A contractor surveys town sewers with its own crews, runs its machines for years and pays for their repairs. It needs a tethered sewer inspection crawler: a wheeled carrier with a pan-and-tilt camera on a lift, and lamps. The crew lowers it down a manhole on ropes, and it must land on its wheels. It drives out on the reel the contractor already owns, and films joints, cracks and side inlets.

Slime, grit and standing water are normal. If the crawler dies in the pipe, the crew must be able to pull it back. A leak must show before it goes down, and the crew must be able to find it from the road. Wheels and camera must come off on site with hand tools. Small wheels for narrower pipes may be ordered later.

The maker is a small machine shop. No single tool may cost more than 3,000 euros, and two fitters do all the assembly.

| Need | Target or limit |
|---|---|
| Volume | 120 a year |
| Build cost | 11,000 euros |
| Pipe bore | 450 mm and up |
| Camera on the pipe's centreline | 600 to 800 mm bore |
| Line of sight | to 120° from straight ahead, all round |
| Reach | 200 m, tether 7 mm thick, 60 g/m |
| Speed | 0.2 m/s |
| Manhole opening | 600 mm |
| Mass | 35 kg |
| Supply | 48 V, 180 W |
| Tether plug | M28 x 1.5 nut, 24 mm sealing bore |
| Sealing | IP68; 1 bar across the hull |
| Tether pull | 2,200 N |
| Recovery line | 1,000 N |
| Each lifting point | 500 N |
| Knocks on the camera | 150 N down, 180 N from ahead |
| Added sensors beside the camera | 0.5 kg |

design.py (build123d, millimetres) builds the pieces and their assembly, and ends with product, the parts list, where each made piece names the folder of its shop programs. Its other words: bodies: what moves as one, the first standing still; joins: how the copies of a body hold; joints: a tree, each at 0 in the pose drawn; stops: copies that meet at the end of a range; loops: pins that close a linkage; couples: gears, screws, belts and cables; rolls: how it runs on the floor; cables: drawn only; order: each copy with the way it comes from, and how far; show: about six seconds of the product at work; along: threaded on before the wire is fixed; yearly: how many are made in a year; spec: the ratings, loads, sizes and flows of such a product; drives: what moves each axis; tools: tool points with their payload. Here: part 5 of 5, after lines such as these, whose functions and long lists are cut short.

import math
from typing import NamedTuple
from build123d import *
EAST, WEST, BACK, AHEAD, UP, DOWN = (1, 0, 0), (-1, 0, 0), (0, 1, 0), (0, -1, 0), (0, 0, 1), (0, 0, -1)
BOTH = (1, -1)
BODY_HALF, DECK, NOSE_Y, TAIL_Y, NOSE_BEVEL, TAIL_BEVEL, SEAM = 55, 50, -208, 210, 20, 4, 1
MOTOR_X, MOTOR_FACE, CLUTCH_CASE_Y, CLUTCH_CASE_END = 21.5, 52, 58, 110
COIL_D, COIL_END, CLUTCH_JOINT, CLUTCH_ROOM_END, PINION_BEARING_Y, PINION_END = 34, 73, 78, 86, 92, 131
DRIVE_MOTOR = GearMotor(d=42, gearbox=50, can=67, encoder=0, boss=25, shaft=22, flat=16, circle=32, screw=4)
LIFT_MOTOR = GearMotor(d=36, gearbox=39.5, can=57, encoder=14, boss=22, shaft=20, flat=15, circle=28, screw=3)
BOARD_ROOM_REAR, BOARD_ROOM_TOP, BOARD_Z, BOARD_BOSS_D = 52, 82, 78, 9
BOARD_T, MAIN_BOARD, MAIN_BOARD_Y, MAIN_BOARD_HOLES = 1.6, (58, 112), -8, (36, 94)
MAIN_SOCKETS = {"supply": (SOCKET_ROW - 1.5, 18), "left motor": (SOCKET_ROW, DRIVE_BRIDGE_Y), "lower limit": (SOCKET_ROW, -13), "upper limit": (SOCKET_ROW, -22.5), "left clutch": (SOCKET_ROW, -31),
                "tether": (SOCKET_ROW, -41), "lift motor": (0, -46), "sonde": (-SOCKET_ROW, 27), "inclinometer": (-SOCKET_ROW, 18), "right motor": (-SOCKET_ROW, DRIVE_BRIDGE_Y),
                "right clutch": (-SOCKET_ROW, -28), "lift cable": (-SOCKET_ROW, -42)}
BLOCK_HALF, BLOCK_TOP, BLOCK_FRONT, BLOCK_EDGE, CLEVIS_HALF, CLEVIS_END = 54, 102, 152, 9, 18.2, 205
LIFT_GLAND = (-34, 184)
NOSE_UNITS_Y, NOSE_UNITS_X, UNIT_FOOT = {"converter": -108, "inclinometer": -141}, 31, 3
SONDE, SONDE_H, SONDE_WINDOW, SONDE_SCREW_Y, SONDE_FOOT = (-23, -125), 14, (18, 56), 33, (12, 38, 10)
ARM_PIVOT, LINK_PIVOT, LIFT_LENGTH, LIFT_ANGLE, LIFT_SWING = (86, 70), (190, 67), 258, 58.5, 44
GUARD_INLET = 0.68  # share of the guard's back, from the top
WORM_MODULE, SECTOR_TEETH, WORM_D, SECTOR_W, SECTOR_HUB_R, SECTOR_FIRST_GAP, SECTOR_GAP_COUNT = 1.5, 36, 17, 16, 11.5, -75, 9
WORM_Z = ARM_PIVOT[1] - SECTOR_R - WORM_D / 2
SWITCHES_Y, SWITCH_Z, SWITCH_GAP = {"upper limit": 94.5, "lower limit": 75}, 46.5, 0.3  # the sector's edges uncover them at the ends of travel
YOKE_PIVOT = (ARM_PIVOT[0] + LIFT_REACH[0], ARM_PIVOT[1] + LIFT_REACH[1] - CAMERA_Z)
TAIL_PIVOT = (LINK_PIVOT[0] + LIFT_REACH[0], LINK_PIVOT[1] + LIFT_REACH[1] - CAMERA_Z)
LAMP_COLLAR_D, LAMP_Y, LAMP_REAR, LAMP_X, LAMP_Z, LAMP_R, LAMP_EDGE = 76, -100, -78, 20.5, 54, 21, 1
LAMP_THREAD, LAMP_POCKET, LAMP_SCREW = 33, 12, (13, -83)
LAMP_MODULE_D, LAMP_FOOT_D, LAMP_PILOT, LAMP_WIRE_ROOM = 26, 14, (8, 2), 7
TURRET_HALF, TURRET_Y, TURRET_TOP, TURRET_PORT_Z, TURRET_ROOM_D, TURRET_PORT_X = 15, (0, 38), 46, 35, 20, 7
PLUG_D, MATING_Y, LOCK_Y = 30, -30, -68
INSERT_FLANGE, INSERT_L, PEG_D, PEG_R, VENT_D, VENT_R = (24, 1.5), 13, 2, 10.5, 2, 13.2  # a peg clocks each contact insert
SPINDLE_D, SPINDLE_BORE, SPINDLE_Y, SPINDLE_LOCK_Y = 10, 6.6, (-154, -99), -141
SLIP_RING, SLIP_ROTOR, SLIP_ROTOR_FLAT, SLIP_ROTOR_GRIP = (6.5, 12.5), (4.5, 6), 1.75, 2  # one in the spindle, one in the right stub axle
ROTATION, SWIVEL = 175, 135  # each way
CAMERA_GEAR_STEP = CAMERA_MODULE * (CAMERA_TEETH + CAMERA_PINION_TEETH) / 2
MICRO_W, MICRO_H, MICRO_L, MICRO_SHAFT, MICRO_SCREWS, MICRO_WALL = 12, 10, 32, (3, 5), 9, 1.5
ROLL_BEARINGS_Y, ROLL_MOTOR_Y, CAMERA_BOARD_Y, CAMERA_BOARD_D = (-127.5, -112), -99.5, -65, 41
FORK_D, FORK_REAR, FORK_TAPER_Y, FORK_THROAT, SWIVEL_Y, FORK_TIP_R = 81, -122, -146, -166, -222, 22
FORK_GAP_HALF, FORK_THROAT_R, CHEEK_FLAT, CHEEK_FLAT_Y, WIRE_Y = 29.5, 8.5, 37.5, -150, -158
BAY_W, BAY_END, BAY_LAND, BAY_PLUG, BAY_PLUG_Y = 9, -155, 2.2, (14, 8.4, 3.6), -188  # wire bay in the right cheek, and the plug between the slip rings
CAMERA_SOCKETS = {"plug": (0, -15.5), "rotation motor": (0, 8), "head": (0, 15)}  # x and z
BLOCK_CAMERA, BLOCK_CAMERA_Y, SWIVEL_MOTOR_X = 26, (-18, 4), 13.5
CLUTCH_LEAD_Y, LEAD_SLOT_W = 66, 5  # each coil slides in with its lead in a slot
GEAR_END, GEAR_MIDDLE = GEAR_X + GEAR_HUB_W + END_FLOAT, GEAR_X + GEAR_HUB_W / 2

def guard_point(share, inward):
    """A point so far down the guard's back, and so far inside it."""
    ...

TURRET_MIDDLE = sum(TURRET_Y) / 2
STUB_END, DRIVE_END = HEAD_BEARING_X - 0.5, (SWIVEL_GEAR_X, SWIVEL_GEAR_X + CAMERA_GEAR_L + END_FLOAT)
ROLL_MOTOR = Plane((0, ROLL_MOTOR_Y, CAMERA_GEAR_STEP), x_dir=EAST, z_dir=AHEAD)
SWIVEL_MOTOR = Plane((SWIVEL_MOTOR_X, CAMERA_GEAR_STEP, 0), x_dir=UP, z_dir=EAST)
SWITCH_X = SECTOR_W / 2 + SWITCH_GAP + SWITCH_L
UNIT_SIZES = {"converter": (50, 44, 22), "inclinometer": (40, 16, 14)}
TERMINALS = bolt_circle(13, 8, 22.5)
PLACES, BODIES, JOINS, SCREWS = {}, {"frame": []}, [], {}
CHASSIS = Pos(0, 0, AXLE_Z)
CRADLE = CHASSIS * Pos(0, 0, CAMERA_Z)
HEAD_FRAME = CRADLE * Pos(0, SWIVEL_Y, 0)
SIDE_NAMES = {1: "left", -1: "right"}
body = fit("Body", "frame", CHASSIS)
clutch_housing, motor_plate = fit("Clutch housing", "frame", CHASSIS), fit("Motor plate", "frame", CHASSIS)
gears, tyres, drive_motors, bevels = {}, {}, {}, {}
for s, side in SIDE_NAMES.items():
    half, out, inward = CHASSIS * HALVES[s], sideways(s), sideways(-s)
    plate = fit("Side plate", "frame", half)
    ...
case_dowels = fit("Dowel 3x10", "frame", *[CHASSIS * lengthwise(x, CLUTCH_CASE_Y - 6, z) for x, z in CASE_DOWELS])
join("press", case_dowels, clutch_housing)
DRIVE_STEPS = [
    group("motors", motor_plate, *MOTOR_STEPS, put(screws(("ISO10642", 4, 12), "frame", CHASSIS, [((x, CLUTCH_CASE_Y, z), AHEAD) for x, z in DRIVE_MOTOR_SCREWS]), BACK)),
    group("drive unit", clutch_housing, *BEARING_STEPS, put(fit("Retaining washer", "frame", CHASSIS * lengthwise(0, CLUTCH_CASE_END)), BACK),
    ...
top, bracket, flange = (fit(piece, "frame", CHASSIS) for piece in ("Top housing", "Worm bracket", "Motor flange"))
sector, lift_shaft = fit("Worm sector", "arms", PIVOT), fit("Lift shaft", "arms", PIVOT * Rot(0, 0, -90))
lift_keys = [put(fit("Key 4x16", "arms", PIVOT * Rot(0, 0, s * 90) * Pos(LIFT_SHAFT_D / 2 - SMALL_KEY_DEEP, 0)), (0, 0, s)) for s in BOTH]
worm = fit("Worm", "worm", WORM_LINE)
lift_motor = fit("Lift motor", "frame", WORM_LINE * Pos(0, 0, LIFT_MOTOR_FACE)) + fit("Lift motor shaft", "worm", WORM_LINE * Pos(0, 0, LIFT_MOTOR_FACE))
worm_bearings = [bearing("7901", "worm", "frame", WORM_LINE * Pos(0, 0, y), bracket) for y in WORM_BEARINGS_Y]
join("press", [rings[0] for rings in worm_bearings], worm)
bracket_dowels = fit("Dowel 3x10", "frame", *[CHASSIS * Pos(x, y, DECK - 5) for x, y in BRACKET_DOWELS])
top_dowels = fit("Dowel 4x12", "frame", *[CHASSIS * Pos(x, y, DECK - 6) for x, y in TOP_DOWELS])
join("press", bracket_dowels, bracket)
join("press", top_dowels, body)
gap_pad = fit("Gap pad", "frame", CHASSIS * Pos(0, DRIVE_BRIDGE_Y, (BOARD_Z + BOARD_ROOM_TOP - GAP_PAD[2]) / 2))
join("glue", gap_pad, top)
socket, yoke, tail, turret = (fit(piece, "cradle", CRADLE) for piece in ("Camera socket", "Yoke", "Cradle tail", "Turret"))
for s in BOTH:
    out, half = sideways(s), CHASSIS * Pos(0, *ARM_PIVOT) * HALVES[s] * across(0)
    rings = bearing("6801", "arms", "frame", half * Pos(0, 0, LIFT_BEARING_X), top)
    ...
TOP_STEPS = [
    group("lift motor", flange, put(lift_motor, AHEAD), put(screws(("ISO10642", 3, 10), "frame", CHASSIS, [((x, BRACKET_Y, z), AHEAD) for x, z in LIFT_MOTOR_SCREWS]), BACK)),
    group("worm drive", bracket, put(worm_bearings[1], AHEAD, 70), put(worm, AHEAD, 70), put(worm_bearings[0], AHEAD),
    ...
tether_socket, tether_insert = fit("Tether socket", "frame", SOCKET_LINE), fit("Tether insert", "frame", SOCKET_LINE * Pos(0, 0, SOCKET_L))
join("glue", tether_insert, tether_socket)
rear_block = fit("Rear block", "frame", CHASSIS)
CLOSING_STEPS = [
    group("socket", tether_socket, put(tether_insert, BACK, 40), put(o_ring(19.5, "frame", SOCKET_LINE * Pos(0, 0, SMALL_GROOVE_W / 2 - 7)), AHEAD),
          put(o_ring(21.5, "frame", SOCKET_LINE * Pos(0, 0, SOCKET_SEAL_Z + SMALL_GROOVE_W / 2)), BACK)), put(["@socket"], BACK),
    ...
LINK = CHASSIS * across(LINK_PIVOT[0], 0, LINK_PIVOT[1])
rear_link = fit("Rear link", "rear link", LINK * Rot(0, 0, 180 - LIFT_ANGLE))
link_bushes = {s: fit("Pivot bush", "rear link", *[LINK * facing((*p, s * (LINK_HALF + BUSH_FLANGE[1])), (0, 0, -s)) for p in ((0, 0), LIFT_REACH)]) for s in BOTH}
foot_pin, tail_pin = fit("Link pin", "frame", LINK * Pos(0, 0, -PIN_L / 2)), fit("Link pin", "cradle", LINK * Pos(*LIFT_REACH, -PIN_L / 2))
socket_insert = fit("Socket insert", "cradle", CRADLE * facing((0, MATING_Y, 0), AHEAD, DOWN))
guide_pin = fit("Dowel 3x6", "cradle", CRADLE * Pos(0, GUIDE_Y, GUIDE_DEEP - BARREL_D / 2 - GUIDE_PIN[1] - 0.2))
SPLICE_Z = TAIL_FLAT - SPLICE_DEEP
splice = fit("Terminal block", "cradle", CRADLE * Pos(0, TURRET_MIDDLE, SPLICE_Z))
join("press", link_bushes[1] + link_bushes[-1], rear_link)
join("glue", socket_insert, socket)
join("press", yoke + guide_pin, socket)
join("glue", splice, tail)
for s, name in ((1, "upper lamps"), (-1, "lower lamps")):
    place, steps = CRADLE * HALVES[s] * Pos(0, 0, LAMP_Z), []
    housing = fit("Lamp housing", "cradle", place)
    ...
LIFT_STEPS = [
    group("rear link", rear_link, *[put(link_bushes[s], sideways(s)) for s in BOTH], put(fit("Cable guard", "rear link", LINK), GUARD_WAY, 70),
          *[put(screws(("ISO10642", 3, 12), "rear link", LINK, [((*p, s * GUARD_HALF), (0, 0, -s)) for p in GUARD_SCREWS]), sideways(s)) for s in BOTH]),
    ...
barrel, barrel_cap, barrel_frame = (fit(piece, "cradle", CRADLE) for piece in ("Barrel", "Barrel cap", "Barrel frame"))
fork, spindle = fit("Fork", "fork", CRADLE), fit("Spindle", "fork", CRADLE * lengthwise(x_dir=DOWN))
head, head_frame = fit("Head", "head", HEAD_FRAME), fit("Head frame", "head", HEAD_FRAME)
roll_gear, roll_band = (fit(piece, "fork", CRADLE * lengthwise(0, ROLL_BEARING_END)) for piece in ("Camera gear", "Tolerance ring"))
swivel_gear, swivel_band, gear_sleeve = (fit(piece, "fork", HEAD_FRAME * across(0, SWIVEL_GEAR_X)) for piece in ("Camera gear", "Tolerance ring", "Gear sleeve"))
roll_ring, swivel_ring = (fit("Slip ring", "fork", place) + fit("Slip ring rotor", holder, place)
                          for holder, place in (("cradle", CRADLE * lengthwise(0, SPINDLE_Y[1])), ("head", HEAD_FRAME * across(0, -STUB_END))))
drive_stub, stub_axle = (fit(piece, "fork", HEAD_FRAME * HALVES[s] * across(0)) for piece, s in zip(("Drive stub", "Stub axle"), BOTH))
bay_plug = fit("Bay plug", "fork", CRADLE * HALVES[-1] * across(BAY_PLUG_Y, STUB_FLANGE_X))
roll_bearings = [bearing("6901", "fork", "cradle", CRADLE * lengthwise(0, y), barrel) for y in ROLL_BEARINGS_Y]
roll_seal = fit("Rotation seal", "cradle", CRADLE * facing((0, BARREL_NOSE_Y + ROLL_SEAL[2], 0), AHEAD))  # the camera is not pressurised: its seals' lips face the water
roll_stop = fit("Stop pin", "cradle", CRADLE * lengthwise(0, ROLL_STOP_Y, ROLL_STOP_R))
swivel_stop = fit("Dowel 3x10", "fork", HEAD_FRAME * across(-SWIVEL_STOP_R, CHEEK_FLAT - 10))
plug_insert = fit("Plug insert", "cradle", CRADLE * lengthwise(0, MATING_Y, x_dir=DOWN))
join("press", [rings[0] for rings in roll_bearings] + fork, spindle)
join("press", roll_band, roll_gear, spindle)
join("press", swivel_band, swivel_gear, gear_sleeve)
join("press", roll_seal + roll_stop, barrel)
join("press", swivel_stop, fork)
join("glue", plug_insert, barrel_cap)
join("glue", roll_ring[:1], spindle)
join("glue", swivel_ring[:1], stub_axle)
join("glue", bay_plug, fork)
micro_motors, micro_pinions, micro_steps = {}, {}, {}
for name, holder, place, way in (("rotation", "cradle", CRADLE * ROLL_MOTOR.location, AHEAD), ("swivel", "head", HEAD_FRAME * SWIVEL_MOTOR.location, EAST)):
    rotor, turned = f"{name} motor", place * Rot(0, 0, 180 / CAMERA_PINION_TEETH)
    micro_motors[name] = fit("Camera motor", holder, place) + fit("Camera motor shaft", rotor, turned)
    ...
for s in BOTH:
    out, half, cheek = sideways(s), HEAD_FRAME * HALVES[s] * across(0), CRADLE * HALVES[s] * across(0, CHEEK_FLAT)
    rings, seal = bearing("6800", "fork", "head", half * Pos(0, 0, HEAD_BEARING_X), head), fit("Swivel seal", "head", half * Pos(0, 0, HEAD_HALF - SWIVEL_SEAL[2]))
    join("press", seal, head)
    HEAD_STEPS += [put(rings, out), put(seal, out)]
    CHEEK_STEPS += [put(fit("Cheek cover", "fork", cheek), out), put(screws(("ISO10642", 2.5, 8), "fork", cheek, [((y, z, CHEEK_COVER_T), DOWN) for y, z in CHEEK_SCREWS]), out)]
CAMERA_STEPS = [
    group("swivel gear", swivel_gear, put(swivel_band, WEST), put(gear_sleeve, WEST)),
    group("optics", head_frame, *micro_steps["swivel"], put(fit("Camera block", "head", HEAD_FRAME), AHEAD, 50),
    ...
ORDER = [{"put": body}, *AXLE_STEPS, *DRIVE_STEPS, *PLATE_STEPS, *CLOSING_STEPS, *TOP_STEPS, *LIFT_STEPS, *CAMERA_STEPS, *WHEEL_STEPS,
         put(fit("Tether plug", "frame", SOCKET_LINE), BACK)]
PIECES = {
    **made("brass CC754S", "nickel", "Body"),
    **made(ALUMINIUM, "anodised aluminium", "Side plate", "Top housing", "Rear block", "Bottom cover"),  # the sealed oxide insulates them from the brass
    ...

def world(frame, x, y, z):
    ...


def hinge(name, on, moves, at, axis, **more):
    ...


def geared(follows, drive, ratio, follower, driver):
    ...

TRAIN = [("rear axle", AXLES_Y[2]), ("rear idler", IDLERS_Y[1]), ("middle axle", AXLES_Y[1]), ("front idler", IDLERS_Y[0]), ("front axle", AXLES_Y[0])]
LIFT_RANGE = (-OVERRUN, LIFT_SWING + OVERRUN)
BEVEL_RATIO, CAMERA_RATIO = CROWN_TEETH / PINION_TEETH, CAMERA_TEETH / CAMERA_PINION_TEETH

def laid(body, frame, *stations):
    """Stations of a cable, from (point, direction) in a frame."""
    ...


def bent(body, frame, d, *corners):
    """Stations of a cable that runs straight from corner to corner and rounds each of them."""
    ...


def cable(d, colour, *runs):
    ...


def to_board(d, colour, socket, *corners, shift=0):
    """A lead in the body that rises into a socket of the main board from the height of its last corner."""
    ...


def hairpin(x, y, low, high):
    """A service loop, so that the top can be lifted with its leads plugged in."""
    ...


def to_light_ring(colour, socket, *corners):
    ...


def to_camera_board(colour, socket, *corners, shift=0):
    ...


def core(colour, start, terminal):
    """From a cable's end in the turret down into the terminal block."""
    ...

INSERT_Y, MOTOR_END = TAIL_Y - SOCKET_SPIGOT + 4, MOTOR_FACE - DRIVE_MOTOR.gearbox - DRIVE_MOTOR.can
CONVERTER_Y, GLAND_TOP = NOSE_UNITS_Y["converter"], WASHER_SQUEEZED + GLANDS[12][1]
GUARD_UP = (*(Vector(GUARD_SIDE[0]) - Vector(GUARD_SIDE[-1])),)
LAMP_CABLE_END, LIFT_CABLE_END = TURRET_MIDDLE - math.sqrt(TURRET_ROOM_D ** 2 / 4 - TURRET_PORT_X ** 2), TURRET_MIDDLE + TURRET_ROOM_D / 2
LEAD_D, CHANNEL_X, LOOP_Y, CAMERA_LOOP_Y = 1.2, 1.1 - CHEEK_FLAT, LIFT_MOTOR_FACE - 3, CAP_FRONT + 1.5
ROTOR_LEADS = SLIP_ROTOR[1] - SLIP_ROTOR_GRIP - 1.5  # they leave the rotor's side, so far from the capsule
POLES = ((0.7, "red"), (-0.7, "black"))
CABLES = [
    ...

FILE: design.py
    *[lead for s, side in SIDE_NAMES.items() for lead in (
        to_board(1.6, "red", f"{side} motor", (s * MOTOR_X, MOTOR_END - 3, DRIVE_MOTOR.d / 4), (s * MOTOR_X, -75, DRIVE_MOTOR.d / 4), (s * 21, -74, 24), *hairpin(s * 21, LOOP_Y, 24, 42), shift=-1.25),
        to_board(1.6, "black", f"{side} motor", (s * MOTOR_X, MOTOR_END - 3, -DRIVE_MOTOR.d / 4), (s * MOTOR_X, -78, -DRIVE_MOTOR.d / 4), (s * 23, -74, 24), *hairpin(s * 23, LOOP_Y, 24, 44), shift=1.25),
        to_board(2, "yellow", f"{side} clutch", (s * MOTOR_X, CLUTCH_LEAD_Y, -COIL_D / 2), (s * MOTOR_X, CLUTCH_LEAD_Y, -32), (s * 40.5, 114, -32), (s * 40.5, 114, 23), (s * 40.5, 16, 23),
                 *hairpin(s * 20, -52, 31.5, 47)))],
    *[to_board(1.5, "grey", socket, (SWITCH_X, y, SWITCH_Z), (27.5, y, SWITCH_Z), (27.5, y, 35.5), (x, y - 12, 35.5), (x, 30, 35.5)) for (socket, y), x in zip(SWITCHES_Y.items(), (40, 36))],
    cable(2.5, "grey", laid("frame", CHASSIS, ((0, -56.5, WORM_Z + 0.45 * LIFT_MOTOR.d + 4), UP), ((*MAIN_SOCKETS["lift motor"], BOARD_Z - BOARD_T), UP))),
    to_board(2, "grey", "inclinometer", (-UNIT_SIZES["inclinometer"][0] / 2, NOSE_UNITS_Y["inclinometer"], 4.5), (-36, NOSE_UNITS_Y["inclinometer"], 4.5), (-36, -73, 4.5), (-26, -73, 25),
             *hairpin(-26, LOOP_Y, 25, 48)),
    *[to_board(LEAD_D, colour, "sonde", (SONDE[0] + side, SONDE[1], SONDE_H - DECK), (SONDE[0] + side, SONDE[1], -22), (side - 39.5, -100, -14), (side - 39.5, -76, 0), (side - 29, -70, 25),
               *hairpin(side - 29, LOOP_Y, 25, 52 + side), shift=side) for side, colour in POLES],
    cable(5, "light grey",
          bent("frame", CHASSIS, 5, (*MAIN_SOCKETS["lift cable"], BOARD_Z - BOARD_T), (*MAIN_SOCKETS["lift cable"], 34), (-35, -10, 34), (-35, 116, 29), (-12, 138, 22), (-6, 174, 16),
               (*LIFT_GLAND, 24), (*LIFT_GLAND, BLOCK_TOP + GLAND_TOP)),
          laid("frame", CHASSIS, ((-34, 210, 145), BACK), ((-38, 310, 131), (0, 1, -0.15)), ((-36, 398, 116), (0.1, 1, -0.1)), ((-12, 424, 116), (1, 0, 0.15)),
               ((10, 396, 128), (0, -1, 0.3)), ((0, 235, 169), (0, -1, 0.15))),
          laid("rear link", LINK, ((*guard_point(GUARD_INLET + 0.07, -9), 0), (-1, 0.35, 0)), ((*guard_point(GUARD_INLET - 0.14, 7), 0), GUARD_UP), ((*guard_point(0.06, 8), 0), GUARD_UP)),
          laid("cradle", CRADLE, ((0, TURRET_Y[1] + GLAND_TOP, TURRET_PORT_Z), AHEAD), ((0, LIFT_CABLE_END, TURRET_PORT_Z), AHEAD))),
    cable(4, "black", bent("cradle", CRADLE, 4, (-TURRET_PORT_X, LAMP_CABLE_END, TURRET_PORT_Z), (-TURRET_PORT_X, -20, TURRET_PORT_Z), (0, -52, LAMP_Z), (0, LAMP_Y + LAMP_POCKET, LAMP_Z))),
    cable(4, "black", bent("cradle", CRADLE, 4, (TURRET_PORT_X, LAMP_CABLE_END, TURRET_PORT_Z), (TURRET_PORT_X, -29, TURRET_PORT_Z), (34, -29, 24), (36, -29, -22), (0, -36, -LAMP_Z),
                           (0, LAMP_Y + LAMP_POCKET, -LAMP_Z))),
    *[core("grey", (0, LIFT_CABLE_END), terminal) for terminal in TERMINALS],
    *[core(colour, (s * TURRET_PORT_X, LAMP_CABLE_END), terminal) for s in BOTH for terminal, (_, colour) in zip(TERMINALS[5:7], POLES)],
    *[cable(LEAD_D, colour, laid("cradle", CRADLE, *[((t * x, LAMP_Y + LAMP_POCKET - y, s * LAMP_Z + side), (t, -0.3, 0)) for x, y in ((0, 0), (LAMP_X - LAMP_FOOT_D / 2, LAMP_WIRE_ROOM / 2))]))
      for s in BOTH for t in BOTH for side, colour in POLES],
    cable(3, "blue", bent("cradle", CRADLE, 3, (0, TURRET_MIDDLE, SPLICE_Z), (0, TURRET_MIDDLE, 0), (0, MATING_Y + INSERT_L, 0))),
    *[to_camera_board(colour, "plug", (0, MATING_Y - INSERT_L, 0), (0, -48.5, 0), (0, -48.5, -9), (9, -49, -9), (9, -50, 9), (-9, -51, 9), (-9, CAMERA_LOOP_Y, CAMERA_SOCKETS["plug"][1]), shift=side)
      for side, colour in POLES],  # coiled in the cap, which is plugged in before it goes on
    to_camera_board("grey", "rotation motor", (0, ROLL_MOTOR_Y + 25, CAMERA_GEAR_STEP - MICRO_H / 2), (0, ROLL_MOTOR_Y + 25, -0.9), (0, CAMERA_LOOP_Y, -0.9), shift=1.9),
    to_camera_board("blue", "head", (0, SPINDLE_Y[1] + ROTOR_LEADS, -SLIP_ROTOR[0] / 2), (0, SPINDLE_Y[1] + ROTOR_LEADS, -8), (0, -85, -8), (0, -75, 0), (0, CAMERA_LOOP_Y, 0)),
    cable(LEAD_D, "blue", bent("fork", CRADLE, LEAD_D, (0, SPINDLE_Y[1] - SLIP_RING[1], 0), (0, WIRE_Y, 0), (CHANNEL_X, WIRE_Y, 0), (CHANNEL_X, BAY_PLUG_Y + BAY_PLUG[0] / 2, 0))),
    cable(LEAD_D, "blue", bent("fork", CRADLE, LEAD_D, (CHANNEL_X, BAY_PLUG_Y - BAY_PLUG[0] / 2, 0), (CHANNEL_X, SWIVEL_Y, 0), (-STUB_END - SLIP_RING[1], SWIVEL_Y, 0))),
    to_light_ring("blue", "slip ring", (ROTOR_LEADS - STUB_END, 0, -SLIP_ROTOR[0] / 2), (ROTOR_LEADS - STUB_END, 0, -8), (ROTOR_LEADS - STUB_END, BLOCK_CAMERA_Y[0], -8)),
    to_light_ring("grey", "swivel motor", (SWIVEL_MOTOR_X - 26, CAMERA_GEAR_STEP, 5.3), (-17.5, CAMERA_GEAR_STEP, 5.3), (-17.5, BLOCK_CAMERA_Y[0], 5.3)),
    to_light_ring("black", "camera", (BLOCK_CAMERA / 2, -12, 8), (17.5, -12, 8), (17.5, BLOCK_CAMERA_Y[0] - 1, 4)),
]

product = {
    "name": "Sewer inspection crawler",
    "yearly": 120,
    "pieces": PIECES,
    "bodies": BODIES,
    "joins": JOINS,  # glue on a screw is medium thread locker; journals that are drawn at their nominal size are j5
    "joints": [
        *[hinge(f"{side} {name}", "frame", f"{side} {name}", world(CHASSIS, s * GEAR_MIDDLE, y, 0), EAST) for s, side in SIDE_NAMES.items() for name, y in TRAIN],
        *[hinge(f"{side} motor", "frame", f"{side} motor", world(CHASSIS, s * MOTOR_X, PINION_BEARING_Y, 0), BACK) for s, side in SIDE_NAMES.items()],
        hinge("lift", "frame", "arms", world(CHASSIS, 0, *ARM_PIVOT), EAST, range=list(LIFT_RANGE)),
        hinge("worm", "frame", "worm", world(CHASSIS, 0, ARM_PIVOT[0], WORM_Z), BACK),
        hinge("rear link", "frame", "rear link", world(CHASSIS, 0, *LINK_PIVOT), EAST),
        hinge("cradle", "arms", "cradle", world(CRADLE, 0, *YOKE_PIVOT), EAST),
        hinge("rotation", "cradle", "fork", world(CRADLE, 0, ROLL_BEARINGS_Y[0], 0), BACK, range=[-ROTATION, ROTATION]),
        hinge("rotation motor", "cradle", "rotation motor", world(CRADLE, *ROLL_MOTOR.origin), BACK),
        hinge("swivel", "fork", "head", world(HEAD_FRAME, 0, 0, 0), EAST, range=[-SWIVEL, SWIVEL]),
        hinge("swivel motor", "head", "swivel motor", world(HEAD_FRAME, *SWIVEL_MOTOR.origin), EAST),
    ],
    "stops": [{"joint": "lift", "at": end, "between": sector + top} for end in LIFT_RANGE],
    "loops": [{"between": ["rear link", "cradle"], "at": world(CRADLE, 0, *TAIL_PIVOT), "axis": list(EAST)}],
    "couples": [
        *[geared(f"{side} {after}", f"{side} {before}", -1, gears[f"{side} {after}"], gears[f"{side} {before}"]) for side in SIDE_NAMES.values() for (before, _), (after, _) in zip(TRAIN, TRAIN[1:])],
        *[geared(f"{side} motor", f"{side} rear axle", s * BEVEL_RATIO, bevels[side][:1], bevels[side][1:]) for s, side in SIDE_NAMES.items()],
        geared("worm", "lift", -SECTOR_TEETH, worm, sector),
        geared("rotation motor", "rotation", -CAMERA_RATIO, micro_pinions["rotation"], roll_gear),
        geared("swivel motor", "swivel", CAMERA_RATIO, micro_pinions["swivel"], swivel_gear),
    ],
    "drives": [
        *[{"joint": f"{side} rear axle", "by": drive_motors[side], "rated": 12.5, "peak": 12.5, "speed": 120} for side in SIDE_NAMES.values()],
        {"joint": "lift", "by": lift_motor, "rated": 15, "peak": 25, "speed": 10},
        *[{"joint": name, "by": micro_motors[name], "rated": 0.2, "peak": 0.6, "speed": 30} for name in micro_motors],
    ],
    "tools": [{"on": socket[0], "at": world(CRADLE, 0, LAMP_Y, 0), "payload_kg": 0.5}],  # added sensors, beside camera and lamps
    "rolls": {"along": list(AHEAD), "wheels": [[link, tyre[0]] for link, tyre in tyres.items()]},
    "cables": CABLES,
    "order": ORDER,
    "show": [
        {"light": True, "move": {"lift": LIFT_SWING}, "seconds": 1},
        {"move": {"roll": 400}, "seconds": 1.5},
        {"move": {"lift": 0}, "seconds": 1},
        {"move": {"swivel": -90}, "seconds": 0.7},
        {"move": {"rotation": 175}, "seconds": 1},
        {"move": {"rotation": -90, "swivel": 60}, "seconds": 1},
        {"move": {"rotation": 0, "swivel": 0, "roll": 0}, "seconds": 1.2},
    ],
    "spec": {"grams": 28100, "volts": 48, "watts": 180, "ip": 68,
             "loads": [{"on": tether_socket[0], "newtons": 2200, "way": list(BACK)}, {"on": "Tow eye-1", "newtons": 1000, "way": list(BACK)}, {"in": body[0], "bar": 1},
                       *[{"on": f"Lifting lug-{k}", "newtons": 500, "way": list(UP)} for k in (1, 2)],
                       {"on": fork[0], "newtons": 150, "way": list(DOWN)}, {"on": fork[0], "newtons": 180, "way": list(BACK)}]},
}
